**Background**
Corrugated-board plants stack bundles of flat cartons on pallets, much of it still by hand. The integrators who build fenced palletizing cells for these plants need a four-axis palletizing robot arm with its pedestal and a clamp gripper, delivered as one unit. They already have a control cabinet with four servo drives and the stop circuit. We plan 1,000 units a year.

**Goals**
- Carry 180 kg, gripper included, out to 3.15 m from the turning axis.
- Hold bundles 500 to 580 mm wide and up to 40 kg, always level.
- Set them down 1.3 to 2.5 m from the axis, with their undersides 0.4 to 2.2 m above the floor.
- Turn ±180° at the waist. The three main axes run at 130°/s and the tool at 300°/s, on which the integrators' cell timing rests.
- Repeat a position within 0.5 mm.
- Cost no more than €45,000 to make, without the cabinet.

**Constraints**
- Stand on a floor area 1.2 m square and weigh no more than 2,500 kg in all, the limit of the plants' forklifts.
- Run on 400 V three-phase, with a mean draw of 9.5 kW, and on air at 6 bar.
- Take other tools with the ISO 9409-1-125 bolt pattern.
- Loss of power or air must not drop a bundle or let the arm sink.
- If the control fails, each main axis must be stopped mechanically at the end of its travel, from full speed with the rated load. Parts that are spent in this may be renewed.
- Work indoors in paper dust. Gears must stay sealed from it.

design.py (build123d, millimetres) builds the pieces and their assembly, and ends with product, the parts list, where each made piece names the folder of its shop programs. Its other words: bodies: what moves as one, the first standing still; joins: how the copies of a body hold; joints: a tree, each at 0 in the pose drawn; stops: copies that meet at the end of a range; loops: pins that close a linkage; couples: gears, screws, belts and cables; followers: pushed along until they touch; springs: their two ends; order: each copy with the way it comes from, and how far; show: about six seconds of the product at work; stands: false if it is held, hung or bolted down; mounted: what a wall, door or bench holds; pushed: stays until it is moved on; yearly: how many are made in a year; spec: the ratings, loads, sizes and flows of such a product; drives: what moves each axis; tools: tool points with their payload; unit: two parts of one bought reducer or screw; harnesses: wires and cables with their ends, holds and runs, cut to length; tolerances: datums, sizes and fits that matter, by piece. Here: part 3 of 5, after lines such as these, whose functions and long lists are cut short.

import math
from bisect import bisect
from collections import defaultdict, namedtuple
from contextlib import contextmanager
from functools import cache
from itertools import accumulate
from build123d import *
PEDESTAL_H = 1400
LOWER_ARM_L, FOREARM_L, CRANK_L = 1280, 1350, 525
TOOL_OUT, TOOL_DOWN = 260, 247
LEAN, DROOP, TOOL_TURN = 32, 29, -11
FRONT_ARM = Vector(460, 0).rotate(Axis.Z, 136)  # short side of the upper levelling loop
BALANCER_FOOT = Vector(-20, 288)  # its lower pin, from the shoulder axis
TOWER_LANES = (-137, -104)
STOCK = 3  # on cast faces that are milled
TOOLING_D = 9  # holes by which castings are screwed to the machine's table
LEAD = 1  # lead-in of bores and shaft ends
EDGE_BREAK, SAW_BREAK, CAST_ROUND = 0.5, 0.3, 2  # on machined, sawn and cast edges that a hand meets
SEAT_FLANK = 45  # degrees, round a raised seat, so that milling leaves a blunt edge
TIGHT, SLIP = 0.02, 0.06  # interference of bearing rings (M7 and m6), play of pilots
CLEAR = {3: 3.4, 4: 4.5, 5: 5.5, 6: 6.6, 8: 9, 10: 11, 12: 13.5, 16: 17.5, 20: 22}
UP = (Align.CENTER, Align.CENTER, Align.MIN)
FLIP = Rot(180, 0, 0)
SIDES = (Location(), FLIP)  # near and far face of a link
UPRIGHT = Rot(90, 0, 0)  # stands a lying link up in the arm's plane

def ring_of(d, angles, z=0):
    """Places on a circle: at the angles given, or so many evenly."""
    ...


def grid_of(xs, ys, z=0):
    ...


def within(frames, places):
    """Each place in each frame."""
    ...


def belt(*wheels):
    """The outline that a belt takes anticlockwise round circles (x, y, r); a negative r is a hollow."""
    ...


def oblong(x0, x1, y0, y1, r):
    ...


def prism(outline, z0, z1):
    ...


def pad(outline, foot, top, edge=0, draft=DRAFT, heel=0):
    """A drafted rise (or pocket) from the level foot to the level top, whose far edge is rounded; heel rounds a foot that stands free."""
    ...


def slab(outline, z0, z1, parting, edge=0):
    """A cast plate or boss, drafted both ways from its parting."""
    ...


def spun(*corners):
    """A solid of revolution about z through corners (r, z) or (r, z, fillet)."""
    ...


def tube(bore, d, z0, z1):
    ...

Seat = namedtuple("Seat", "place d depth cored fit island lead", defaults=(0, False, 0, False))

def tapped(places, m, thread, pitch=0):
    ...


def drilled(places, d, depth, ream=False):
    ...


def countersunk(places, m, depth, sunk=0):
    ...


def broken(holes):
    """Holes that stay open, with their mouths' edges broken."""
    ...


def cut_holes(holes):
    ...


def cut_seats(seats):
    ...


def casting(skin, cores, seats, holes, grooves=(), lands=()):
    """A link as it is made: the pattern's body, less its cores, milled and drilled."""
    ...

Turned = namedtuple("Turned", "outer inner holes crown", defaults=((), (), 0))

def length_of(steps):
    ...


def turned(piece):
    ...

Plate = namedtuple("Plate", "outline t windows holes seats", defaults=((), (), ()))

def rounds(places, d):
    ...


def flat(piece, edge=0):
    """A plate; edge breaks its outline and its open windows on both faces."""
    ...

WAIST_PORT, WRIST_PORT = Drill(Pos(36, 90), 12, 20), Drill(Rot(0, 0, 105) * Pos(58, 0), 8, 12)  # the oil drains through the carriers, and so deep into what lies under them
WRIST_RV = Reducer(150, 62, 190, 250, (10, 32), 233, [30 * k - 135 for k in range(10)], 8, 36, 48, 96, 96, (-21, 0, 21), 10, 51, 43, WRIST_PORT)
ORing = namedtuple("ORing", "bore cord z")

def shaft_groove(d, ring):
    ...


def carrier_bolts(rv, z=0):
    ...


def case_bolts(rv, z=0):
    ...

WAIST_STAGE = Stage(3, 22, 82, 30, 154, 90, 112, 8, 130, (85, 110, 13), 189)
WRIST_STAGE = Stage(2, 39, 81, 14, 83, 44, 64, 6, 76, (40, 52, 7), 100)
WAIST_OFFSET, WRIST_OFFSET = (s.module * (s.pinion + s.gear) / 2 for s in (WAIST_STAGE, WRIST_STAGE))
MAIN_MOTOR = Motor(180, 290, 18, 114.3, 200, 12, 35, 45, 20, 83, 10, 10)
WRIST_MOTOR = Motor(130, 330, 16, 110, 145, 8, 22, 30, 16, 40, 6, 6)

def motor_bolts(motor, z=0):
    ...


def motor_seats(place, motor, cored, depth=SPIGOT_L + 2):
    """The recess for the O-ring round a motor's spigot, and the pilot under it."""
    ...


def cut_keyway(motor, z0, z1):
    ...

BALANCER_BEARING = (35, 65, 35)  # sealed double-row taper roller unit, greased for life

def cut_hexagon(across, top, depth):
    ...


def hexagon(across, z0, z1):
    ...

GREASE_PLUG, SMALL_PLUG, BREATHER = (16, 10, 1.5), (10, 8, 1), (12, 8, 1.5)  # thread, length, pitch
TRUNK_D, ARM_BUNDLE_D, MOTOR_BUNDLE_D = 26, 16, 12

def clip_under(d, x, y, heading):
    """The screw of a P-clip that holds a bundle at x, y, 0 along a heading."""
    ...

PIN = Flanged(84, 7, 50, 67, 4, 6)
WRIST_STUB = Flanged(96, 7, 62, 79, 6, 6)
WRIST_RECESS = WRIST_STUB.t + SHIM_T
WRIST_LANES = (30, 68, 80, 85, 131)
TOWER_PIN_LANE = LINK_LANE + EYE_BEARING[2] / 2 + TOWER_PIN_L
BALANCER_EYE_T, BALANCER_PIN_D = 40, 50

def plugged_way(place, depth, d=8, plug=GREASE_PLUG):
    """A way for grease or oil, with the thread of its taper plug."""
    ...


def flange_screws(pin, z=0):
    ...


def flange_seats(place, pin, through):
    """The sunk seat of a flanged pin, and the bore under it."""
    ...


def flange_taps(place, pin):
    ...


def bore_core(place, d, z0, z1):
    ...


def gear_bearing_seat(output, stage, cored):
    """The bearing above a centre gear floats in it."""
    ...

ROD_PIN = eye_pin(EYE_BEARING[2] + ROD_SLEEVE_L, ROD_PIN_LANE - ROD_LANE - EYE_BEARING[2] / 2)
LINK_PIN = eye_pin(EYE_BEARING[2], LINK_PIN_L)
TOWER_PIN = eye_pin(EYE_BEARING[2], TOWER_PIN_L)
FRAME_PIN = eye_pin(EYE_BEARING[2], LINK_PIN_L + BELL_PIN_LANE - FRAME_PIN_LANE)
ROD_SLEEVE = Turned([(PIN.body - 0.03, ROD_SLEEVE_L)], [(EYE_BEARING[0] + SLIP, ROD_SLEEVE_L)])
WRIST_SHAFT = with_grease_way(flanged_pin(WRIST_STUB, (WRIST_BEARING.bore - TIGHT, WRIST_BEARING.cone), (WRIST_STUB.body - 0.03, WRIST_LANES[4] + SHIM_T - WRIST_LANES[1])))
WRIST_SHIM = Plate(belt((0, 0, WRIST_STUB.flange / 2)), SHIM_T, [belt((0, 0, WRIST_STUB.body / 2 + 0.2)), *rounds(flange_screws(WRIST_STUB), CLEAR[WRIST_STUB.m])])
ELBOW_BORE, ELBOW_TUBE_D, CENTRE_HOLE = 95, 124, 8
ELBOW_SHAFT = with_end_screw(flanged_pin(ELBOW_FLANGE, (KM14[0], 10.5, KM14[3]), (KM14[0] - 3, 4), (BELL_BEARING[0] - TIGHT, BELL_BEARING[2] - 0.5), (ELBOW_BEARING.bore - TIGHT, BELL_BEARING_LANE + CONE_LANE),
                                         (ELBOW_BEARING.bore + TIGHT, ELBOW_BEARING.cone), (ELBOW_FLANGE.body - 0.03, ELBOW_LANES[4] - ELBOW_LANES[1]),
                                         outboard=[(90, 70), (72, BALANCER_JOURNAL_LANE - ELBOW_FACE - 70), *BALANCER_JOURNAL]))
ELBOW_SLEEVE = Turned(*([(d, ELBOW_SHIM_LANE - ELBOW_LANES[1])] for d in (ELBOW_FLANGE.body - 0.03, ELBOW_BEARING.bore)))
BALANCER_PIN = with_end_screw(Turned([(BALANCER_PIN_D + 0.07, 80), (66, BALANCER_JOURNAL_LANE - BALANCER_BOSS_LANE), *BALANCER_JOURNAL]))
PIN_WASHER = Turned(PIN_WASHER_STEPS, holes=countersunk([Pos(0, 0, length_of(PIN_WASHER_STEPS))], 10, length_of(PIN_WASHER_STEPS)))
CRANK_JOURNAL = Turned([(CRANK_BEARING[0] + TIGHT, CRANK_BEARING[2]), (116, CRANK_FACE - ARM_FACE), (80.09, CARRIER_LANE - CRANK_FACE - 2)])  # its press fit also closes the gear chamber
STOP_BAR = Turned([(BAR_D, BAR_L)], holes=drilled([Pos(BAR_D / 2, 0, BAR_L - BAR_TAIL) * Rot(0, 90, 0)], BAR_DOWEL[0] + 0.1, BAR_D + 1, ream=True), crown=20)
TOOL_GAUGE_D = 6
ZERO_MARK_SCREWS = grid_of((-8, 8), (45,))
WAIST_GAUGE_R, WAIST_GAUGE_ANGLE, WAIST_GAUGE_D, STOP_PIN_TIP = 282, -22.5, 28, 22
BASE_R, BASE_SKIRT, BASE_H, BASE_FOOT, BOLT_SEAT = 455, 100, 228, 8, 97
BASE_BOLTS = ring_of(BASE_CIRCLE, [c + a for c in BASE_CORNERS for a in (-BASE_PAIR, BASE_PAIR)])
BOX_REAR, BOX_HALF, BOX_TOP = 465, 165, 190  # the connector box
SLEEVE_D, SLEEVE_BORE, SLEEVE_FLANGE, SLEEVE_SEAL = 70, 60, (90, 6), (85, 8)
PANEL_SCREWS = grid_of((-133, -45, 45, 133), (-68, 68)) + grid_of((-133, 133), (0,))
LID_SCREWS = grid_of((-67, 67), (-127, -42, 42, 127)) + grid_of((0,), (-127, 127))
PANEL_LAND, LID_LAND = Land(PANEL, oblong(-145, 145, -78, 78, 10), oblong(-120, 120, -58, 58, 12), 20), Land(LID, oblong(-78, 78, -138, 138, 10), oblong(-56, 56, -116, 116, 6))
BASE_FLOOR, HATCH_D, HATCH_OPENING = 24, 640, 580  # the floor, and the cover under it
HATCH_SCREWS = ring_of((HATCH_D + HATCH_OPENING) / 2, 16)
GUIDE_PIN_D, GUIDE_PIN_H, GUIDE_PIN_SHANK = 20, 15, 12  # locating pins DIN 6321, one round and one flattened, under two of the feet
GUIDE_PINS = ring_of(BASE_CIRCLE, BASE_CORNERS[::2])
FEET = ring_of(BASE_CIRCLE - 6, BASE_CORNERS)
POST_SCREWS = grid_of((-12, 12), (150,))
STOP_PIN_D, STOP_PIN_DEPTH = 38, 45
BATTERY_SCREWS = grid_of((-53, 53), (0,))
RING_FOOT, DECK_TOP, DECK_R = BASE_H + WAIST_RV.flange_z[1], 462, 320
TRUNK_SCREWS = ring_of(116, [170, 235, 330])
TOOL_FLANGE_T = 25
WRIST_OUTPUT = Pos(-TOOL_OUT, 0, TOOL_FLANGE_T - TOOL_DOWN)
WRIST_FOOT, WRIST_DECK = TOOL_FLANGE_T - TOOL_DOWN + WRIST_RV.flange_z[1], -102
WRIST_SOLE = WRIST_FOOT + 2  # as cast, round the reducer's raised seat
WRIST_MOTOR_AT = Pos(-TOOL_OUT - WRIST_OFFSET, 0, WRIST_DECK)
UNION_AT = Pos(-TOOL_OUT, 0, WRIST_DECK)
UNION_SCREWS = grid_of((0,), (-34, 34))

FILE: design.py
UNION_SEAL = (30, 47, 7)
WRIST_PLUGS = [Pos(-200, 55, WRIST_DECK), Pos(-278, 64, WRIST_DECK)]  # one to fill in the oil, one to let air through
TOWER_PIN_AT = UPRIGHT * Pos(FRONT_ARM) * Pos(0, 0, TOWER_PIN_LANE)
WRIST_EARS = [UPRIGHT * side * Pos(0, 0, WRIST_LANES[4]) for side in SIDES]
WRIST_CLIP = Pos(0, 0, WRIST_DECK + STOCK + ARM_BUNDLE_D / 2 + 3) * clip_under(ARM_BUNDLE_D, -135, 0, 0)
NOSE_CLIP = Pos(0, 0, WRIST_DECK + STOCK + MOTOR_BUNDLE_D / 2 + 3) * clip_under(MOTOR_BUNDLE_D, -304, -76, 0)
WRIST_DECK_TOOLING = broken(drilled(grid_of((-447, -128), (-63, 63), WRIST_DECK + STOCK), TOOLING_D, WRIST_DECK - WRIST_FOOT + 2 * STOCK))
WRIST_EAR_TOOLING = broken(drilled([UPRIGHT * Pos(x, z) * side * Pos(0, 0, WRIST_LANES[4] + WRIST_RECESS) for side in SIDES for x, z in ((-58, -48), (-100, -80))], TOOLING_D, 56))
WRIST_SEATS = [Seat(Pos(-TOOL_OUT, 0, WRIST_FOOT) * FLIP, WRIST_RV.flange + 4, STOCK, WRIST_RV.body - 2 * STOCK), Seat(Pos(-TOOL_OUT, 0, WRIST_FOOT + 32) * FLIP, WRIST_RV.body, 32, WRIST_RV.body - 2 * STOCK, True),
               Seat(WRIST_MOTOR_AT, 172, STOCK, 92), *motor_seats(WRIST_MOTOR_AT, WRIST_MOTOR, 92), *(Seat(plug, 34, STOCK) for plug in WRIST_PLUGS),
               Seat(UNION_AT, 88, STOCK, 38), Seat(UNION_AT * Pos(0, 0, -8), UNION_SEAL[1], 8, 38, True), gear_bearing_seat(WRIST_OUTPUT, WRIST_STAGE, 38),
               *(seat for ear in WRIST_EARS for seat in flange_seats(ear, WRIST_STUB._replace(t=WRIST_RECESS), WRIST_LANES[4] - WRIST_LANES[3])), *flange_seats(TOWER_PIN_AT, PIN, TOWER_PIN_LANE - TOWER_LANES[0])]
WRIST_HOLES = [*tapped([Pos(-TOOL_OUT, 0) * p * FLIP for p in case_bolts(WRIST_RV, WRIST_FOOT)], 8, 16), *tapped(within(WRIST_MOTOR_AT, motor_bolts(WRIST_MOTOR)), 8, 11), *tapped(WRIST_PLUGS, 20, 23, 1.5),
               *tapped(within(UNION_AT, UNION_SCREWS), 6, 10), *tapped(within(WRIST_EARS, flange_screws(WRIST_STUB)), WRIST_STUB.m, 14), *flange_taps(TOWER_PIN_AT, PIN), *tapped([WRIST_CLIP, NOSE_CLIP], 6, 12),
               *broken(drilled([WRIST_EARS[0] * Pos(-TOOL_OUT, -160, WRIST_RECESS)], TOOL_GAUGE_D, 14, ream=True))]


def wrist_housing_skin():
    ear_face = WRIST_LANES[4] + WRIST_RECESS
    with BuildPart() as skin:
        with BuildSketch(Plane.XY.offset(WRIST_SOLE)) as deck:
            add([belt((-TOOL_OUT, 0, 128)), oblong(-TOOL_OUT - WRIST_OFFSET - 78, -112, -82, 82, 24)])
            fillet([v for v in deck.vertices() if abs(v.Y) > 81 and abs(v.X + TOOL_OUT) < 110], 20)
        extrude(amount=WRIST_DECK + STOCK - WRIST_SOLE)
        fillet(skin.edges().group_by(Axis.Z)[-1], 6)
        add(pad(belt((-TOOL_OUT, 0, WRIST_RV.flange / 2 + 2)), WRIST_SOLE, WRIST_FOOT - STOCK, draft=SEAT_FLANK))
        for way in (1, -1):
            add(UPRIGHT * pad(belt((0, 0, 60), (-248, -140, 40), (-140, -130, 40)), way * WRIST_LANES[3], way * ear_face, 7))
        add(UPRIGHT * slab(belt((FRONT_ARM.X, FRONT_ARM.Y, 54), (-270, -120, 24), (-95, -25, 24)), *TOWER_LANES, sum(TOWER_LANES) / 2, 6))
        add(UPRIGHT * pad(belt((-306, 230, 12), (-262, -60, 12), (-150, 5, 12)), TOWER_LANES[1] + 1, TOWER_LANES[0] + 17, 5, 6), mode=Mode.SUBTRACT)
    return skin.part


def wrist_housing_cores():
    with BuildPart() as chamber:
        add(UNION_AT * spun((0, -100), (WRIST_RV.body / 2 - STOCK, -100), (WRIST_RV.body / 2 - STOCK, -50), (112, -50, 6), (112, -20, 6), (19, -20), (19, 10), (0, 10)))
        add(WRIST_MOTOR_AT * tube(0, 92, -56, 10))
    return [chamber.part, *(bore_core(ear, WRIST_STUB.body, -50, 18) for ear in WRIST_EARS), bore_core(TOWER_PIN_AT, PIN.body, -56, 17)]


def make_wrist_housing():
    return casting(wrist_housing_skin(), wrist_housing_cores(), WRIST_SEATS, WRIST_DECK_TOOLING + WRIST_EAR_TOOLING + WRIST_HOLES)


# ================================================================ gears
# Their flanks are hobbed, case-hardened and ground to ISO 1328 grade 6; the hob is set to the ground size
BACKLASH, GEAR_GRADE = 0.04, 6
WAIST_PINION = Turned([(WAIST_STAGE.module * (WAIST_STAGE.pinion + 2), 33), (54, 31)], [(MAIN_MOTOR.shaft, 64)])
WRIST_PINION = Turned([(WRIST_STAGE.module * (WRIST_STAGE.pinion + 2), 25)], [(WRIST_MOTOR.shaft, 25)])
WAIST_GEAR, WRIST_GEAR = (Turned([(s.module * (s.gear + 2), s.width)], [(s.spigot, s.width)], countersunk(ring_of(s.circle, 6, s.width), s.m, s.width)) for s in (WAIST_STAGE, WRIST_STAGE))


def spur_gear(blank, module, teeth, motor=None):
    """Involute teeth, 20 degrees, on the blank's first step; a pinion has its motor's keyway."""
    pitch, angle = module * teeth / 2, math.radians(20)
    base, root, tip = pitch * math.cos(angle), pitch - 1.25 * module, pitch + 1.1 * module
    involute = lambda r: math.tan(math.acos(min(base / r, 1))) - math.acos(min(base / r, 1))
    half_gap = lambda r: math.degrees((math.pi * module / 2 + BACKLASH) / (2 * pitch) - involute(pitch) + involute(r))
    left, right = ([Vector(r, 0).rotate(Axis.Z, way * half_gap(r)) for r in (root + (tip - root) * k / 6 for k in range(7))] for way in (1, -1))
    gap = Face(Wire([Edge.make_spline(right), Edge.make_three_point_arc(right[-1], (tip + 1, 0), left[-1]), Edge.make_spline(left[::-1]), Edge.make_line(left[0], right[0])]))
    with BuildPart() as gear:
        add(turned(blank))
        with PolarLocations(0, teeth, 180 / teeth):
            add(prism(gap, -1, blank.outer[0][1] + 1), mode=Mode.SUBTRACT)
        if motor:
            cut_keyway(motor, 0, length_of(blank.outer))
    return gear.part


def make_waist_pinion():
    return spur_gear(WAIST_PINION, WAIST_STAGE.module, WAIST_STAGE.pinion, MAIN_MOTOR)


def make_waist_gear():
    return spur_gear(WAIST_GEAR, WAIST_STAGE.module, WAIST_STAGE.gear)


def make_wrist_pinion():
    return spur_gear(WRIST_PINION, WRIST_STAGE.module, WRIST_STAGE.pinion, WRIST_MOTOR)


def make_wrist_gear():
    return spur_gear(WRIST_GEAR, WRIST_STAGE.module, WRIST_STAGE.gear)


# ================================================================ other turned pieces
CABLE_SLEEVE = Turned([(SLEEVE_D + 0.08, BASE_H - BOX_TOP - SLEEVE_FLANGE[1]), SLEEVE_FLANGE, (SLEEVE_D, DECK_TOP - BASE_H - 3)], [(SLEEVE_BORE + 2, 22), (SLEEVE_BORE, DECK_TOP - BOX_TOP - 25)])
# The trunk rises loose on the waist axis, through the fixed sleeve and this tube on the turret, to a gland: 0.6 m take its twist.
GLAND_THREAD, GLAND_H = (63, 14, 1.5), 24
TRUNK_TUBE = Turned([(SLEEVE_D, 240)], [(SLEEVE_BORE, 221), (GLAND_THREAD[0] + 1, 5), GLAND_THREAD])
TRUNK_FOOT = Plate(belt((0, 0, 44), *((p.position.X, p.position.Y, 12) for p in TRUNK_SCREWS)), 6, [belt((0, 0, SLEEVE_BORE / 2)), *rounds(TRUNK_SCREWS, CLEAR[6])])
TIE_BAR_D, TIE_BAR_L, TIE_BARS = 8, 150, ring_of(SLEEVE_D + 16, [265, 145, 217], DECK_TOP + TRUNK_FOOT.t)  # for the branches that come down outside, clear of the crank's fork
TRUNK_TOP = DECK_TOP + TRUNK_FOOT.t + length_of(TRUNK_TUBE.outer)
STOP_PIN = Turned([(STOP_PIN_D + 0.06, STOP_PIN_DEPTH + 38), (STOP_PIN_TIP, 23)])
TOOL_CIRCLE, TOOL_FLANGE_D, TOOL_RECESS = 125, 160, (80, 8)  # ISO 9409-1-125, M10: outside h8, recess H7, one pin hole 10 H7
TOOL_DOWEL, *TOOL_SCREWS = ring_of(TOOL_CIRCLE, 12)
DOWEL_D, DOWEL_SLIP_D = 10, 10.1  # pressed into the flange; the gripper slips over it
STEM_SCREW = Rot(0, 0, 15) * Pos(TOOL_FLANGE_D / 2, 0, 14.5) * Rot(0, 90, 0)  # it turns the rotary union's stem
WRIST_DRAIN_L = TOOL_FLANGE_D / 2 - WRIST_PORT.place.position.length
WRIST_DRAIN = WRIST_PORT.place * Pos(WRIST_DRAIN_L, 0, TOOL_FLANGE_T - WRIST_PORT.depth) * Rot(0, 90, 0)  # the wrist's lowest point
TOOL_FLANGE = Turned([(TOOL_FLANGE_D, TOOL_FLANGE_T + 3)], [TOOL_RECESS, (UNION_SEAL[0] + SLIP, TOOL_FLANGE_T - TOOL_RECESS[1]), (WRIST_RV.carrier, 3)],
                     [*tapped(within(FLIP, TOOL_SCREWS), 10, 15), *drilled([FLIP * TOOL_DOWEL], DOWEL_D, 12, ream=True), *tapped(carrier_bolts(WRIST_RV, TOOL_FLANGE_T), 10, 16),
                      *drilled([Pos(0, 0, TOOL_FLANGE_T) * WRIST_PORT.place], WRIST_PORT.d, WRIST_PORT.depth + 2), *plugged_way(WRIST_DRAIN, WRIST_DRAIN_L, plug=SMALL_PLUG),
                      *drilled([STEM_SCREW], CLEAR[8], 48), *tapped([STEM_SCREW], 8, 68), *drilled([Pos(0, -TOOL_FLANGE_D / 2, 18) * UPRIGHT], TOOL_GAUGE_D, 9, ream=True)])
ALU_T, TOP_T = 15, 20  # the gripper's plates
CENTRING_RING = Turned([(TOOL_RECESS[0] + SLIP, ALU_T - 1), (TOOL_RECESS[0] - 0.03, TOOL_RECESS[1] - 1)], [(65, ALU_T + TOOL_RECESS[1] - 2)])

# ================================================================ balancer: a can of springs that pulls the elbow toward a pin above the shoulder
CAN_D, CAN_L, CAN_BORE, CAN_THREAD = 214, 604, 200, 204
PISTON_ROD_D, PISTON_ROD_L, EYE_NECK = 60, 759, 75
CAN_END = [(CAN_THREAD, 20, 2), (CAN_THREAD + 1, 6)]  # thread and relief end short of the guide band's travel
BALANCER_TUBE = Turned([(CAN_D, CAN_L)], [*CAN_END, (CAN_BORE, CAN_L - 2 * length_of(CAN_END)), *CAN_END[::-1]])
# Bore and springs are greased, and again through a plug in the head. The can breathes through two filters, whose threads also take
# the screws that hold the piston back for removal
HEAD_T = 42
CAN_PLUG, *CAN_VENTS = ring_of(140, [0, 90, 270], HEAD_T)
BALANCER_HEAD = Turned([(CAN_THREAD, 18, 2), (CAN_THREAD - 3, 4), (CAN_D, HEAD_T - 22)], [(34, HEAD_T / 2), (CLEAR[20], HEAD_T / 2)],
                       [*tapped(CAN_VENTS, BREATHER[0], HEAD_T + 4, BREATHER[2]), *plugged_way(CAN_PLUG, HEAD_T + 1)], 16)
Spring = namedtuple("Spring", "wire outer coils free hand step")
# 33 N/mm together, 5.5 to 14.6 kN; ends ground, shot-peened, 750 MPa at most. Neighbours are wound opposite ways, so that their coils can't mesh.
# Steps on gland and piston centre all three, and keep the outer one off the bore
SPRING_STEP, OUTER_STEP, PISTON_SPIGOT, PISTON_T, ROD_SOCKET, ROD_BUSH_L = 8, 6, 26, 26, 16, 30
OUTER_SPRING, MIDDLE_SPRING, INNER_SPRING = Spring(17, 195, 10, 737, "right", -OUTER_STEP), Spring(14, 156, 12.5, 710, "left", 0), Spring(11, 122, 15.5, 595, "right", SPRING_STEP)
SPRINGS = {"Outer spring": OUTER_SPRING, "Middle spring": MIDDLE_SPRING, "Inner spring": INNER_SPRING}
SPRING_SEATS = [(s.outer - 2 * s.wire - 1, height) for s, height in ((OUTER_SPRING, OUTER_STEP), (MIDDLE_SPRING, SPRING_STEP), (INNER_SPRING, PISTON_SPIGOT - SPRING_STEP))]
BALANCER_GLAND = Turned([(CAN_D, 14), (CAN_THREAD - 3, 4), (CAN_THREAD, 12, 2), *SPRING_SEATS], [(110, 12), (65, 24 + PISTON_SPIGOT)],
                        drilled(within(FLIP, ring_of(160, 2)), 10, 10))  # for a pin spanner
BAND_GROOVE, PISTON_LAND = (CAN_BORE - 5, 9.7), 5  # ISO 10766; only the guide band touches the bore
PISTON_RIM = [(CAN_BORE - 1, PISTON_LAND), BAND_GROOVE, (CAN_BORE - 1, PISTON_T - OUTER_STEP - PISTON_LAND - BAND_GROOVE[1])]
BALANCER_PISTON = Turned([*SPRING_SEATS[::-1], *PISTON_RIM], [(PISTON_ROD_D + SLIP, ROD_SOCKET), (CLEAR[20], 15), (34, 21)],
                         drilled(ring_of(79, 6, PISTON_SPIGOT + PISTON_T), 12, PISTON_SPIGOT + PISTON_T + 1))  # the air passes through
PISTON_ROD_HOLES = tapped([FLIP, Pos(0, 0, PISTON_ROD_L)], 20, 40)
EYE_R, EYE_LIP = 42, (BALANCER_EYE_T - BALANCER_BEARING[2]) / 2
EYE_FOOT = Seat(Pos(EYE_NECK, 0, BALANCER_EYE_T / 2) * Rot(0, 90, 0), 80, STOCK)
BALANCER_EYE = Plate(belt((0, 0, EYE_R), (EYE_NECK, -28, STOCK), (EYE_NECK, 28, STOCK)), BALANCER_EYE_T, holes=tapped([EYE_FOOT.place], 20, 28))
EYE_BORES = [Seat(Pos(0, 0, EYE_LIP), BALANCER_BEARING[1] - TIGHT, BALANCER_EYE_T - EYE_LIP, 24, True), Seat(Pos(0, 0, -1), BALANCER_BEARING[1] - 6, EYE_LIP + 1, 24)]
ELBOW_FROM_FOOT = Vector(0, LOWER_ARM_L).rotate(Axis.Z, LEAN) - BALANCER_FOOT
HEAD_AT = ELBOW_FROM_FOOT.length - EYE_NECK - length_of(BALANCER_HEAD.outer)  # along the balancer, from its lower pin
TUBE_AT = ELBOW_FROM_FOOT.length - EYE_NECK - BALANCER_HEAD.outer[-1][1] - CAN_L
GLAND_AT = TUBE_AT - BALANCER_GLAND.outer[0][1]
SPRING_AT, PISTON_AT = GLAND_AT + length_of(BALANCER_GLAND.outer) - PISTON_SPIGOT, EYE_NECK + PISTON_ROD_L - ROD_SOCKET + PISTON_SPIGOT
SPRING_L = PISTON_AT - SPRING_AT


def sawn(section, length, holes=(), edge=0):
    """A length of bar or tube; edge breaks the outside of both ends."""
    with BuildPart() as bar:
        extrude(section, length)
        if edge:
            chamfer([e for end in bar.faces().filter_by(Plane.XY) for e in end.outer_wire().edges()], edge)
        cut_holes(holes)
    return bar.part


def make_piston_rod():
    return sawn(belt((0, 0, PISTON_ROD_D / 2)), PISTON_ROD_L, PISTON_ROD_HOLES)


def fitted_length(spring):
    return SPRING_L - 2 * spring.step


def coil(spring):
    return tube(spring.outer - 2 * spring.wire, spring.outer, 0, fitted_length(spring))


def make_outer_spring():
    return coil(OUTER_SPRING)


def make_middle_spring():
    return coil(MIDDLE_SPRING)


def make_inner_spring():
    return coil(INNER_SPRING)


def make_guide_band():
    """Cut from strip; its ends leave a gap."""
    with BuildPart() as band:
        add(tube(BAND_GROOVE[0], CAN_BORE - SLIP, 0.1, BAND_GROOVE[1] - 0.1))
        Box(CAN_BORE, 4, 3 * BAND_GROOVE[1], align=(Align.MIN, Align.CENTER, Align.CENTER), mode=Mode.SUBTRACT)
    return band.part


def end_washer(d, t, m):
    return turned(Turned([(d, t)], holes=countersunk([Pos(0, 0, t)], m, t)))


# ================================================================ pedestal, MAG welded
TOP_SIDE, PLATE_T, LEG, LEG_WALL, LEG_AT = 920, 20, 80, 8, 412  # the tubes' walls
TOP_UNDER, TOP_SKIM = 23, 2  # the seats of the robot's feet are milled after welding, flat within 0.2
LEG_L, RAIL_L = PEDESTAL_H - TOP_UNDER - PLATE_T, 2 * LEG_AT - LEG
RAIL_LEVELS = (120, 880, PEDESTAL_H - TOP_UNDER - LEG / 2)
# Two braces in each lower bay; the waist's peak torque then gives 12 MPa at the welds
BRACE, BRACE_WALL, BRACE_LEAN, BRACE_AT = 50, 6, 22, 183
BRACE_L = (RAIL_LEVELS[1] - RAIL_LEVELS[0] - LEG) / math.cos(math.radians(BRACE_LEAN))
TOP_SEATS, TOP_TOOLING = Pos(0, 0, TOP_UNDER), drilled(ring_of(HATCH_D + 64, 4, TOP_UNDER + TOP_SKIM), TOOLING_D, TOP_UNDER + TOP_SKIM)
PEDESTAL_TOP = Plate(oblong(-TOP_SIDE / 2, TOP_SIDE / 2, -TOP_SIDE / 2, TOP_SIDE / 2, 10), TOP_UNDER + TOP_SKIM, [belt((0, 0, HATCH_D / 2 + 10))],
                     [*TOP_TOOLING, *drilled(within(TOP_SEATS, BASE_BOLTS), CLEAR[20], TOP_UNDER), *drilled(within(TOP_SEATS, GUIDE_PINS), GUIDE_PIN_SHANK, TOP_UNDER + 2, ream=True)],
                     [Seat(place, 214, TOP_SKIM) for place in within(TOP_SEATS, FEET)])
PEDESTAL_FOOT = Plate(oblong(-120, 120, -120, 120, 15), PLATE_T, rounds(grid_of((-85, 85), (-85, 85)), 22) + [belt((0, 0, 12))])  # for four M20 anchors


def tube_corner(wall):
    """Hot-finished hollow section, EN 10210."""
    return 1.5 * wall


def square_tube(side=LEG, wall=LEG_WALL):
    square = lambda half, r: oblong(-half, half, -half, half, r)
    return square(side / 2, tube_corner(wall)) - square(side / 2 - wall, tube_corner(wall) - wall)


def make_pedestal_leg():
    return sawn(square_tube(), LEG_L)


RAIL_VENT = drilled([Pos(0, -LEG / 2, RAIL_L / 2) * UPRIGHT], 6, LEG_WALL + 1)


def make_pedestal_rail():
    return sawn(square_tube(), RAIL_L, RAIL_VENT, SAW_BREAK)


BRACE_VENT = drilled([Pos(0, -BRACE / 2) * UPRIGHT], 6, BRACE_WALL + 1)


def make_pedestal_brace():
    with BuildPart() as brace:
        extrude(square_tube(BRACE, BRACE_WALL), BRACE_L, both=True)
        for way, keep in ((1, Keep.BOTTOM), (-1, Keep.TOP)):
            split(bisect_by=Plane(Pos(0, 0, way * BRACE_L / 2) * Rot(0, -BRACE_LEAN, 0)), keep=keep)
        cut_holes(BRACE_VENT)
    return brace.part


def locating_pin(flattened=False):
    r, shank = GUIDE_PIN_D / 2 - 0.01, GUIDE_PIN_SHANK / 2 + 0.01
    with BuildPart() as pin:
        add(spun((0, -GUIDE_PIN_SHANK), (shank - 0.5, -GUIDE_PIN_SHANK), (shank, 2 - GUIDE_PIN_SHANK), (shank, 0), (r, 0), (r, GUIDE_PIN_H - 6), (r - 1.6, GUIDE_PIN_H), (0, GUIDE_PIN_H)))
        if flattened:
            with Locations(*ring_of(GUIDE_PIN_D, 2)):
                Box(6, GUIDE_PIN_D, GUIDE_PIN_H, align=UP, mode=Mode.SUBTRACT)
    return pin.part


# ================================================================ the base's connector box
SHEET_T, GASKET_T, BOARD_T, STANDOFF_L = 5, 2, 1.6, 8
GASKET_SQUEEZED, BOOT_HOLE, SWITCH_H = 1.6, 10, 5
POWER_SOCKET = Pos(-55, -12, SHEET_T)  # heavy-duty size 16 B: cut-out 86 x 35, screws 103 x 32
POWER_SCREWS = grid_of((-51.5, 51.5), (-16, 16))
POWER_PINS = grid_of([12 * (k - 2.5) for k in range(6)], [7 * (k - 1.5) for k in range(4)])  # contacts and earth terminals on one grid
MEASURING_SOCKET, USER_SOCKET, AIR_INLET = Pos(35, 10, SHEET_T), Pos(35, -30, SHEET_T), Pos(75, -30, SHEET_T)
EARTH_STUD = Pos(90, 15) * FLIP
BOARD_X, MEASURING_Y, BRAKE_Y = 104, 126, 90
MEASURING_AT, BRAKE_AT = (Pos(0, y, -STANDOFF_L) * FLIP for y in (-49, 66))  # under the lid, their parts facing down
BUTTONS, ENABLE_BUTTON = grid_of((-33, -11, 11, 33), (0,)), Pos(-22, -35)  # a brake lifts only while its own button and this one are both held
BOOTS = [Pos(p.position.X, p.position.Y) for p in within(BRAKE_AT, [*BUTTONS, ENABLE_BUTTON])]
GUARD_SCREWS = [Pos(-38, 88), Pos(30, 92)]


def board_screws(width):
    return grid_of((5 - BOARD_X / 2, BOARD_X / 2 - 5), (5 - width / 2, width / 2 - 5))


STANDOFFS = [Pos(0, 0, STANDOFF_L) * p for p in within(MEASURING_AT, board_screws(MEASURING_Y)) + within(BRAKE_AT, board_screws(BRAKE_Y))]
CONNECTOR_PLATE = Plate(PANEL_LAND.outline, SHEET_T, [Pos(0, 0, -SHEET_T) * POWER_SOCKET * oblong(-43, 43, -17.5, 17.5, 3), *rounds(PANEL_SCREWS, CLEAR[6])],
                        [*tapped(within(POWER_SOCKET, POWER_SCREWS), 4, 7), *tapped([MEASURING_SOCKET, USER_SOCKET, AIR_INLET], 16, 8, 1.5), *tapped([EARTH_STUD], 6, 7)])
PANEL_GASKET = Plate(PANEL_LAND.outline, GASKET_T, [PANEL_LAND.window, *rounds(PANEL_SCREWS, CLEAR[6])])
BASE_LID = Plate(LID_LAND.outline, SHEET_T, rounds(LID_SCREWS, CLEAR[6]) + rounds(BOOTS, BOOT_HOLE), tapped(STANDOFFS, 3, 6) + tapped(within(Pos(0, 0, SHEET_T), GUARD_SCREWS), 6, 7))
LID_GASKET = Plate(LID_LAND.outline, GASKET_T, [LID_LAND.window, *rounds(LID_SCREWS, CLEAR[6])])
BUTTON_GUARD = Plate(oblong(-50, 50, 50, 117, 8), 8, rounds(BOOTS, 16) + rounds(GUARD_SCREWS, CLEAR[6]))  # only a fingertip reaches down its holes
BOTTOM_COVER = Plate(belt((0, 0, HATCH_D / 2)), 4, rounds(HATCH_SCREWS, CLEAR[6]))
BOTTOM_GASKET = Plate(BOTTOM_COVER.outline, GASKET_T, [belt((0, 0, HATCH_OPENING / 2)), *BOTTOM_COVER.windows])
INDEX_POST = Plate(belt((-22, 134, 4), (22, 134, 4), (20, 322, 4), (-2, 340, 4), (-20, 336, 4)), 10, rounds(grid_of((0,), (312,)), 20), drilled(within(Pos(0, 0, 10), POST_SCREWS), CLEAR[6], 11))
ZERO_PLATE = Plate(belt((-13, 3, 2), (-4, 3, 2), (0, 9, -1), (4, 3, 2), (13, 3, 2), (13, 51, 2), (-13, 51, 2)), 3, rounds(ZERO_MARK_SCREWS, CLEAR[4]))


def make_trunk_gland():
    """Its two halves close round the finished harness; their rubber insert has a hole for each wire, drawn as one"""
    with BuildPart() as gland:
        add([tube(0, GLAND_THREAD[0], 2 - GLAND_THREAD[1], 0), hexagon(SLEEVE_D, 0, 8), spun((0, 0), (34, 0), (34, GLAND_H, 6), (0, GLAND_H))])
        Hole(TRUNK_D / 2)
    return gland.part


def make_sleeve_bush():
    """It keeps the trunk off the sleeve's edge"""
    r = CABLE_SLEEVE.inner[0][0] / 2 + 2 * TIGHT
    return spun((r - 3, -10, 8), (r + 7, -10), (r + 7, 0), (r, 0), (r, 20), (r - 1, 20), (r - 3, 14))


def bare_board(width):
    with BuildPart() as board:
        Box(BOARD_X, width, BOARD_T, align=UP)
        with Locations(*board_screws(width)):
            Hole(1.6)
    return board.part


def make_measuring_board():
    return bare_board(MEASURING_Y)


def make_brake_board():
    return bare_board(BRAKE_Y)


def make_standoff():
    with BuildPart() as standoff:
        add([hexagon(5.5, 0, STANDOFF_L), tube(0, 3, -4, 0)])
        add(tube(0, 3, 2, STANDOFF_L), mode=Mode.SUBTRACT)
    return standoff.part


def make_power_socket():
    with BuildPart() as socket:
        add([prism(oblong(-57, 57, -22, 22, 4), 0, 4), prism(oblong(-46.5, 46.5, -20, 20, 5), 0, 29), prism(oblong(-42, 42, -17, 17, 3), -12, 0)])
        add(prism(oblong(-42, 42, -17, 17, 3), 14, 29), mode=Mode.SUBTRACT)
        with Locations((0, 0, 14)), Locations(*POWER_PINS):
            Cylinder(1.5, 10, align=UP)
        with Locations((0, 23, 20)):  # locking lever
            Box(92, 8, 14)
        with Locations(*POWER_SCREWS):
            Hole(CLEAR[4] / 2)
    return socket.part


def panel_fitting(d, bore, inside):
    with BuildPart() as fitting:
        add([hexagon(20, 0, 4), tube(0, d, 0, 16), tube(0, 16, -inside, 0)])
        add(tube(0, bore, 8, 16), mode=Mode.SUBTRACT)
    return fitting.part


def make_button_boot():
    """Its plunger reaches down to the switch."""
    r, tip = BOOT_HOLE / 2, SWITCH_H + 0.2 - STANDOFF_L
    return spun((0, tip), (2, tip), (2, SHEET_T + 0.5), (r - 1.2, SHEET_T + 0.5), (r - 1.2, -1.5), (r - 0.3, -1.5), (r + 0.6, 0), (r, 0), (r, SHEET_T),
                (r + 2.5, SHEET_T), (r + 2, SHEET_T + 1.5), (0, SHEET_T + 1.5))


def make_earth_stud():
    with BuildPart() as stud:
        add([hexagon(12, 0, 6), tube(0, 6, -6, 20)])
    return stud.part


# The cell that keeps the turn counts lies in a sealed box outside the 400 V room. It is changed under power, when the controller
# reports it low; its lead passes through the wall under the box's gasket
CELL_D, CELL_L = 34.2, 61.5  # IEC size D
BATTERY_BOX, BATTERY_H, BATTERY_FLOOR, BATTERY_LID_T = oblong(-45, 45, -22, 22, 5), 40, 4, 4
BATTERY_LID_SCREWS = grid_of((-39, 39), (0,), BATTERY_H)


def make_battery_box():
    with BuildPart() as box:
        add([prism(BATTERY_BOX, 0, BATTERY_H), prism(oblong(-60, 60, -10, 10, 4), 0, BATTERY_FLOOR)])
        add(prism(oblong(-34, 34, -CELL_D / 2 - 0.1, CELL_D / 2 + 0.1, 1), BATTERY_FLOOR, BATTERY_H), mode=Mode.SUBTRACT)
        add([Rot(0, 0, turn) * prism(oblong(CELL_L / 2, 35, -5, 5, 1), BATTERY_FLOOR, 28) for turn in (0, 180)])  # the spring contacts
        add([*(p * tube(0, CLEAR[6], 0, BATTERY_FLOOR) for p in BATTERY_SCREWS), *(p * tube(0, 4, -8, 0) for p in BATTERY_LID_SCREWS)], mode=Mode.SUBTRACT)
    return box.part


def make_battery_lid():
    with BuildPart() as lid:
        add([pad(BATTERY_BOX, BATTERY_H, BATTERY_H + BATTERY_LID_T, 1.5), prism(oblong(-20, 20, -6, 6, 2), BATTERY_FLOOR + CELL_D, BATTERY_H)])
        add([p * tube(0, CLEAR[4], 0, BATTERY_LID_T) for p in BATTERY_LID_SCREWS], mode=Mode.SUBTRACT)
    return lid.part


def make_backup_cell():
    return spun((0, 0), (CELL_D / 2, 0, 1), (CELL_D / 2, CELL_L - 1.5, 1), (4.5, CELL_L - 1.5), (4.5, CELL_L), (0, CELL_L))


UNION_H, UNION_STEM = 60, TOOL_DOWN + WRIST_DECK + 51
STEM_O_RING = ORing(27, 2, 21.5 - TOOL_DOWN - WRIST_DECK)
UNION_INLETS = [Pos(26, 0, z) * Rot(0, 90, 0) for z in (16, 32)]  # air, signals
# A push-in port and an M12 socket lie sunk in flats of the stem, one above the other, so that it passes the seal bare; hose and cable
# are plugged in later.
STEM_FLAT, STEM_POCKETS = 3, ((8.2, 16), (12.2, 9))  # diameter and depth, for the hose and for the plug
UNION_OUTLETS = [Rot(0, 0, a) * Pos(UNION_SEAL[0] / 2 - STEM_FLAT, 0, z - UNION_STEM) * Rot(0, 90, 0) for a, z in ((215, 28), (295, 9))]


def make_rotary_union_stem():
    with BuildPart() as stem:
        add(tube(0, UNION_SEAL[0], -UNION_STEM, UNION_H - 9))
        chamfer(stem.edges().group_by(Axis.Z)[0], 2 * LEAD)
        add(shaft_groove(UNION_SEAL[0], STEM_O_RING), mode=Mode.SUBTRACT)
        with Locations(*UNION_OUTLETS):
            Box(19, UNION_SEAL[0], STEM_FLAT + 1, align=UP, mode=Mode.SUBTRACT)
        add([port * tube(0, d, -depth, 0) for port, (d, depth) in zip(UNION_OUTLETS, STEM_POCKETS)], mode=Mode.SUBTRACT)
    return stem.part


def make_rotary_union_housing():
    with BuildPart() as housing:
        add([tube(0, 52, 0, UNION_H), prism(belt((0, -34, 8), (0, 34, 8)), 0, 6)])
        add([tube(0, UNION_SEAL[0] + 0.06, 0, UNION_H - 8), *(p * tube(0, CLEAR[6], 0, 6) for p in UNION_SCREWS)], mode=Mode.SUBTRACT)
    return housing.part


# ================================================================ gripper: the tool flange's face is z = 0, the jaws close along y
BEAM, BEAM_L, BEAM_X = 60, 960, 125
BEAM_FOOT = -ALU_T - BEAM
BEAMS = [Pos(x, BEAM_L / 2, -ALU_T - BEAM / 2) * UPRIGHT for x in (-BEAM_X, BEAM_X)]
GUIDE_L, GUIDE_Y, GUIDE_PITCH, GUIDE_H, CARRIAGE_Y = 480, -180, 60, 40, (-160, -30)  # profile rails, size 25
GUIDE_HOLES = [GUIDE_PITCH * (k - 3.5) for k in range(8)]
CARRIAGE_HOLES = grid_of((-17.5, 17.5), (-17.5, 17.5))
ADAPTER_Y, SHELF_Y, HEAD_Y = (-95, 0, 95), (-390, -280), (420, 462)  # where plates are screwed to the beams
CYLINDER_L, CYLINDER_Z, STROKE, JAW_SHUT = 321, -75, 200, 162  # ISO 15552, bore 63
CYLINDER_AT = Pos(0, CYLINDER_L - BEAM_L / 2, CYLINDER_Z) * Rot(-90, 0, 180)
CYLINDER_SCREWS = grid_of((-28.25, 28.25), (-28.25, 28.25))
CYLINDER_PORTS = [Pos(0, 37.5, z) * Rot(-90, 0, 0) for z in (20.25 - CYLINDER_L, -20.25)]
ROD_THREAD, ROD_NUT = (37, 69), (16, 24, 8)
LUG_Y, LUG_L = CYLINDER_L - BEAM_L / 2 + ROD_THREAD[0] + ROD_NUT[2] + JAW_SHUT, 30
LUG_SECTION = (50, 60)
LUG_AT = Pos(0, LUG_Y + LUG_L, BEAM_FOOT - GUIDE_H + LUG_SECTION[1] / 2) * UPRIGHT
LUG_SCREWS = [Pos(x, -LUG_SECTION[1] / 2, LUG_L / 2) * UPRIGHT for x in (-15, 15)]
LUG_HOLES = [*tapped([Pos(0, CYLINDER_Z - LUG_AT.position.Z, LUG_L)], 16, LUG_L + 3, 1.5), *tapped(LUG_SCREWS, 8, 17)]
# A jaw hangs under its top plate; its frame is the top edge of its back, with the gussets toward -y.
Jaw = namedtuple("Jaw", "at width height gussets")
MOVING = Jaw(Pos(0, -125, BEAM_FOOT - GUIDE_H - TOP_T), 355, 505, (-170, -85, 85, 170))
FIXED = Jaw(Pos(0, 400, BEAM_FOOT - TOP_T) * Rot(0, 0, 180), 320, 250, (-152, -50, 50, 152))
JAW_PLATE = Pos(0, ALU_T) * UPRIGHT
JAW_TOP_X, GUSSET_TOP, GUSSET_SIDE = (-125, -25, 25, 125), 55, (-25, -65)
FINGER, FINGER_L, FINGER_TOP = (30, 15), 375, -170
FINGER_X, FINGER_SCREWS = [48 * k for k in range(-3, 4)], (20, 60)
FINGER_HOLES = tapped([Pos(0, FINGER[1] / 2, z) * Rot(-90, 0, 0) for z in FINGER_SCREWS], 8, FINGER[1] + 3)
BUNDLE_STOP = Pos(110, -75) * FLIP
GUSSET = Plate(Face(Wire.make_polygon([(0, 0), (0, -125), (6, -125), (80, -22), (80, 0)])), ALU_T,
               holes=tapped([Pos(GUSSET_TOP, 0, ALU_T / 2) * Rot(-90, 0, 0), *(Pos(0, y, ALU_T / 2) * Rot(0, -90, 0) for y in GUSSET_SIDE)], 8, 17))


def jaw_side_screws(jaw):
    return [p * FLIP for p in grid_of(jaw.gussets, GUSSET_SIDE)]


def jaw_top_screws(jaw):
    return grid_of(JAW_TOP_X, (ALU_T / 2,), TOP_T) + grid_of(jaw.gussets, (-GUSSET_TOP,), TOP_T)


def jaw_plate(jaw, *holes):
    return Plate(oblong(-jaw.width / 2, jaw.width / 2, -jaw.height, 0, 2), ALU_T,
                 holes=[*countersunk(jaw_side_screws(jaw), 8, ALU_T), *tapped([Pos(x, 0, ALU_T / 2) * Rot(-90, 0, 0) for x in JAW_TOP_X], 8, 17), *holes])


FINGER_BOLTS = grid_of(FINGER_X, [FINGER_TOP - z for z in FINGER_SCREWS], ALU_T)
CARRIAGE_BOLTS = [p * FLIP for p in within(grid_of((-BEAM_X, BEAM_X), [y - MOVING.at.position.Y for y in CARRIAGE_Y]), CARRIAGE_HOLES)]
LUG_BOLTS = [MOVING.at.inverse() * LUG_AT * p * Pos(0, 0, TOP_T) for p in LUG_SCREWS]
HEAD_BOLTS = [p * FLIP for p in grid_of((-BEAM_X, BEAM_X), [FIXED.at.position.Y - y for y in HEAD_Y])]
MOVING_JAW = jaw_plate(MOVING)
FIXED_JAW = jaw_plate(FIXED, *drilled(FINGER_BOLTS, CLEAR[8], ALU_T), *tapped([BUNDLE_STOP], 10, ALU_T + 3))
SLIDE_PLATE = Plate(belt((-172.5, -75, 5), (172.5, -75, 5), (167.5, 125, 10), (30, 198, 10), (-30, 198, 10), (-167.5, 125, 10)), TOP_T, [oblong(-70, 70, 40, 125, 20)],
                    [*countersunk(jaw_top_screws(MOVING) + LUG_BOLTS, 8, TOP_T), *countersunk(CARRIAGE_BOLTS, 6, TOP_T, 2)])
HEAD_PLATE = Plate(oblong(-160, 160, -80, 30, 4), TOP_T, holes=[*countersunk(jaw_top_screws(FIXED), 8, TOP_T), *countersunk(HEAD_BOLTS, 8, TOP_T)])
FRAME_HALF = BEAM_X + BEAM / 2
ADAPTER_BOLTS = grid_of((-BEAM_X, BEAM_X), ADAPTER_Y, ALU_T)
ADAPTER_BORE = Seat(Pos(0, 0, -0.5), TOOL_RECESS[0], ALU_T + 0.5, TOOL_RECESS[0] - 4, True)
ADAPTER_PLATE = Plate(oblong(-FRAME_HALF, FRAME_HALF, -120, 120, 10), ALU_T, [belt((0, 0, ADAPTER_BORE.cored / 2))],
                      [*drilled(within(Pos(0, 0, ALU_T), TOOL_SCREWS), CLEAR[10], ALU_T), *drilled([Pos(0, 0, ALU_T) * TOOL_DOWEL], DOWEL_SLIP_D, ALU_T + 2, ream=True),
                       *countersunk(ADAPTER_BOLTS, 8, ALU_T)], [ADAPTER_BORE])
END_PLATE_AT = Pos(0, -BEAM_L / 2, CYLINDER_Z) * UPRIGHT
BEAM_END_Y = (-20, 20)
END_BOLTS = grid_of((-BEAM_X, BEAM_X), [y - ALU_T - BEAM / 2 - CYLINDER_Z for y in BEAM_END_Y], ALU_T) + within(Pos(0, 0, ALU_T), CYLINDER_SCREWS)
SENSOR_Y = MOVING.at.position.Z + TOP_T / 2 - CYLINDER_Z  # it looks at the slide plate's edge
SENSOR_AT = Pos(-70, SENSOR_Y, ALU_T)
END_PLATE = Plate(belt((-FRAME_HALF + 4, 56, 4), (-FRAME_HALF + 4, 0, 4), (-85, SENSOR_Y - 12, 6), (85, -34, 6), (FRAME_HALF - 4, 0, 4), (FRAME_HALF - 4, 56, 4)), ALU_T, [belt((0, 0, 23))],
                  [*drilled(END_BOLTS, CLEAR[8], ALU_T), *tapped([SENSOR_AT], 18, ALU_T + 2, 1)])
SHELF_AT = Pos(0, 0, -ALU_T)
SHELF_BOLTS = grid_of((-BEAM_X, BEAM_X), SHELF_Y, SHEET_T)
VALVE_AT, BOX_AT = Pos(-55, -330, SHEET_T) * Rot(0, 0, 180), Pos(105, -335, SHEET_T)
VALVE_SCREWS, BOX_SCREWS = grid_of((-11, 11), (-13,)), grid_of((-43, 43), (0,))
VALVE_PORTS = [Pos(0, -17.5, 11) * UPRIGHT, *(Pos(x, 17.5, 11) * Rot(-90, 0, 0) for x in (-11.25, 11.25))]  # supply, shut, open
VALVE_EXHAUSTS = [Pos(x, -17.5, 11) * UPRIGHT for x in (-22.5, 22.5)]
VALVE_SHELF = Plate(oblong(-FRAME_HALF, FRAME_HALF, -402, -268, 6), SHEET_T, rounds(SHELF_BOLTS, CLEAR[6]), tapped(within(VALVE_AT, VALVE_SCREWS) + within(BOX_AT, BOX_SCREWS), 4, 7))
on_beam = lambda way, ys: [Pos(0, way * BEAM / 2, BEAM_L / 2 - y) * Rot(-90 * way, 0, 0) for y in ys]
BEAM_HOLES = [*tapped(on_beam(1, ADAPTER_Y) + on_beam(-1, HEAD_Y), 8, 20), *tapped(on_beam(1, SHELF_Y) + on_beam(-1, [GUIDE_Y + y for y in GUIDE_HOLES]), 6, 19), *tapped(grid_of((0,), BEAM_END_Y, BEAM_L), 8, 17)]
BEAM_SIDE = [(28, -30), (30, -28), (30, -4), (25, -4), (25, -9), (21, -9), (17, -5), (17, 5), (21, 9), (25, 9), (25, 4), (30, 4), (30, 28), (28, 30)]  # with a slot 8
BEAM_OUTLINE = BEAM_SIDE + [(-x, -y) for x, y in BEAM_SIDE]
BEAM_VOID = [(-7, -13), (7, -13), (9, -11), (9, 11), (7, 13), (-7, 13), (-9, 11), (-9, -11)]


def make_gripper_beam():
    return sawn(Face(Wire.make_polygon(BEAM_OUTLINE), [Wire.make_polygon(BEAM_VOID)]), BEAM_L, BEAM_HOLES, SAW_BREAK)


def make_finger():
    return sawn(Face.make_rect(*FINGER), FINGER_L, FINGER_HOLES, SAW_BREAK)


def make_rod_lug():
    return sawn(Face.make_rect(*LUG_SECTION), LUG_L, LUG_HOLES)


def guide_section(length, play):
    side = [(11.5 + play, -play), (11.5 + play, 10), (8.3 + play, 12.8), (8.3 + play, 15), (11.5 + play, 17.6), (11.5 + play, 22 + play)]
    return UPRIGHT * prism(Face(Wire.make_polygon(side + [(-x, y) for x, y in side[::-1]])), -length / 2, length / 2)


def make_guide_rail():
    with BuildPart() as rail:
        add(guide_section(GUIDE_L, 0))
        with Locations(*grid_of((0,), GUIDE_HOLES, 22)):
            CounterBoreHole(3.5, 5.5, 9)
    return rail.part


def make_guide_carriage():
    with BuildPart() as carriage:
        add([prism(oblong(-24, 24, -29, 29, 1), 5.5, GUIDE_H), prism(oblong(-23, 23, -42, 42, 2), 5.5, GUIDE_H - 2)])
        add([guide_section(90, 0.05), *(p * tube(0, 6, GUIDE_H - 8, GUIDE_H) for p in CARRIAGE_HOLES)], mode=Mode.SUBTRACT)
    return carriage.part


G18, G18_PITCH, G14, G38, G_PITCH = 9.728, 0.907, 13.157, 16.66, 1.337  # pipe threads


# A reed contact in a slot of the barrel opens when the piston's magnet comes within 8 mm of the stroke's end. It lies in series with
# the pressure switch, so the grip is reported only if the jaw has stopped on a bundle
SENSOR_SLOT, SLOT_W, SLOT_DEPTH, REED_L, REED_H = Pos(-20, 36), 6.5, 5, 26, 10
REED_AT = SENSOR_SLOT * Pos(0, -SLOT_DEPTH, (STROKE - CYLINDER_L) / 2) * Rot(-90, 0, 0)


def make_stroke_switch():
    """A set screw spreads it in its slot."""
    with BuildPart() as switch:
        Box(SLOT_W + TIGHT, REED_L, REED_H, align=UP)
        cut_hexagon(1.5, REED_H, 2)
    return switch.part


def make_air_cylinder_body():
    with BuildPart() as body:
        add([prism(oblong(-37.5, 37.5, -37.5, 37.5, 7.5), z - 40.5, z) for z in (0, 40.5 - CYLINDER_L)])
        add([prism(oblong(-36, 36, -36, 36, 9), -CYLINDER_L, 0), tube(0, 45, -CYLINDER_L - 4, 27)])
        add([tube(0, 63, 40.5 - CYLINDER_L, -40.5), tube(0, 20.1, -41, 27)], mode=Mode.SUBTRACT)
        add(SENSOR_SLOT * prism(Face.make_rect(SLOT_W, 2 * SLOT_DEPTH), 40.5 - CYLINDER_L, -40.5), mode=Mode.SUBTRACT)
        add([p * tube(0, 8, -CYLINDER_L, 16 - CYLINDER_L) for p in CYLINDER_SCREWS] + [p * tube(0, G38, -10, 0) for p in CYLINDER_PORTS], mode=Mode.SUBTRACT)
    return body.part


def make_air_cylinder_rod():
    with BuildPart() as rod:
        add([tube(0, 62.9, 40.6 - CYLINDER_L, -40.6 - STROKE), tube(0, 20, 41 - CYLINDER_L, ROD_THREAD[0]), tube(0, 16, *ROD_THREAD)])
    return rod.part


def push_in_fitting(thread):
    with BuildPart() as fitting:
        add([tube(0, thread, -7, 0), hexagon(round(thread + 3), 0, 8), tube(0, 14, 8, 20)])
        add(tube(0, 6, -7, 20), mode=Mode.SUBTRACT)
    return fitting.part


def make_exhaust_throttle():
    with BuildPart() as throttle:
        add([tube(0, G18, -7, 0), hexagon(13, 0, 5), tube(0, 11, 5, 14), hexagon(7, 14, 17), tube(0, 4, 17, 22)])
    return throttle.part


COIL_GLAND = Pos(84.5, 31.5, 11) * Rot(0, 90, 0)


def make_solenoid_valve():
    with BuildPart() as valve:
        add([prism(oblong(-38.5, 47.5, -17.5, 17.5, 1), 0, 22), prism(oblong(47, 76.5, -12.5, 42.5, 2), 0.5, 21.5), COIL_GLAND * tube(0, 16, -10, 0)])
        add([p * tube(0, 4.3, 0, 22) for p in VALVE_SCREWS] + [p * tube(0, G14, -10, 0) for p in VALVE_PORTS] + [p * tube(0, G18, -10, 0) for p in VALVE_EXHAUSTS], mode=Mode.SUBTRACT)
    return valve.part


# A pilot-operated check valve in the cylinder's cap traps the clamping air if a hose bursts or the supply is dumped; only pressure
# on the release side opens it. A switch watches the trapped air
CHECK_VALVE_AT, CHECK_VALVE_H = CYLINDER_AT * CYLINDER_PORTS[0] * Rot(0, 0, 180), 62
TEE_AT, PILOT_PORT = CYLINDER_AT * CYLINDER_PORTS[1], Pos(0, 24, 14) * Rot(-90, 0, 0)
TEE_H, SWITCH_PORT, SWITCH_L = 32, Pos(15, 0, 38) * Rot(0, 90, 0), 50


def make_check_valve():
    with BuildPart() as valve:
        add([tube(0, G38, -7, 0), hexagon(22, 0, 6), prism(oblong(-15, 15, -13, 13, 3), 6, 50), tube(0, 14, 50, CHECK_VALVE_H), PILOT_PORT * tube(0, 12, -12, 0)])
        add([tube(0, 6, -7, CHECK_VALVE_H), PILOT_PORT * tube(0, 6, -14, 0), SWITCH_PORT * tube(0, G18, -9, 0), SWITCH_PORT * tube(0, 3, -15, 0)], mode=Mode.SUBTRACT)
    return valve.part


def make_cylinder_tee():
    with BuildPart() as tee:
        add([push_in_fitting(G38), tube(0, 14, 8, TEE_H), PILOT_PORT * tube(0, 11, -PILOT_PORT.position.Y, 0)])
        add([tube(0, 6, 0, TEE_H), PILOT_PORT * tube(0, 5, -PILOT_PORT.position.Y, 0)], mode=Mode.SUBTRACT)
    return tee.part


def make_pressure_switch():
    with BuildPart() as switch:
        add([tube(0, G18, -7, 0), hexagon(19, 0, 8), tube(0, 19, 8, SWITCH_L)])
    return switch.part


BOX_PORTS = [Pos(-15, 40, 22) * Rot(-90, 0, 0), *(Pos(-37, y, 50) * Rot(0, -90, 0) for y in (-18, 18)), Pos(15, -40, 22) * UPRIGHT,
             Pos(15, 40, 22) * Rot(-90, 0, 0)]  # trunk, valve, sensor, pressure switch, stroke switch


def make_junction_box():
    with BuildPart() as box:
        add([prism(oblong(-37, 37, -40, 40, 6), 0, 66), prism(oblong(-38, 38, -41, 41, 6), 66, 74), prism(oblong(-49, 49, -10, 10, 3), 0, 4)])
        add([p * tube(0, CLEAR[4], 0, 4) for p in BOX_SCREWS], mode=Mode.SUBTRACT)
    return box.part


def make_jaw_sensor():
    with BuildPart() as sensor:
        add([tube(0, 18, -35, 20), hexagon(24, 0, 4)])
    return sensor.part


# ================================================================ turned and flat pieces, from the sizes above
def make_rod_pin():
    return turned(ROD_PIN)


def make_link_pin():
    return turned(LINK_PIN)


def make_tower_pin():
    return turned(TOWER_PIN)


def make_frame_pin():
    return turned(FRAME_PIN)


def make_rod_sleeve():
    return turned(ROD_SLEEVE)


def make_wrist_shaft():
    return turned(WRIST_SHAFT)

def make_elbow_shaft():
    with BuildPart() as shaft:
        add(turned(ELBOW_SHAFT))
        Cone(CENTRE_HOLE * math.tan(math.radians(30)), 0, CENTRE_HOLE, align=UP, mode=Mode.SUBTRACT)
    return shaft.part


def make_wrist_shim():
    return flat(WRIST_SHIM)


def make_elbow_sleeve():
    return turned(ELBOW_SLEEVE)


def make_balancer_pin():
    return turned(BALANCER_PIN)


def make_pin_washer():
    return turned(PIN_WASHER)


def make_crank_journal():
    return turned(CRANK_JOURNAL)


def make_cable_sleeve():
    return turned(CABLE_SLEEVE)


def make_trunk_tube():
    return turned(TRUNK_TUBE)


def make_trunk_foot():
    return flat(TRUNK_FOOT)


def make_tie_bar():
    return sawn(belt((0, 0, TIE_BAR_D / 2)), TIE_BAR_L)


def make_zero_plate():
    return flat(ZERO_PLATE)


def make_stop_pin():
    return turned(STOP_PIN)


def make_stop_bar():
    return turned(STOP_BAR)


def make_tool_flange():
    return turned(TOOL_FLANGE)


def make_centring_ring():
    return turned(CENTRING_RING)


def make_balancer_tube():
    return turned(BALANCER_TUBE)


def make_balancer_head():
    return turned(BALANCER_HEAD)


def make_balancer_gland():
    return turned(BALANCER_GLAND)


def make_balancer_piston():
    return turned(BALANCER_PISTON)


def make_balancer_eye():
    with BuildPart() as eye:
        add(flat(BALANCER_EYE))
        cut_seats([*EYE_BORES, EYE_FOOT])
    return eye.part


def make_pedestal_top():
    return flat(PEDESTAL_TOP, EDGE_BREAK)
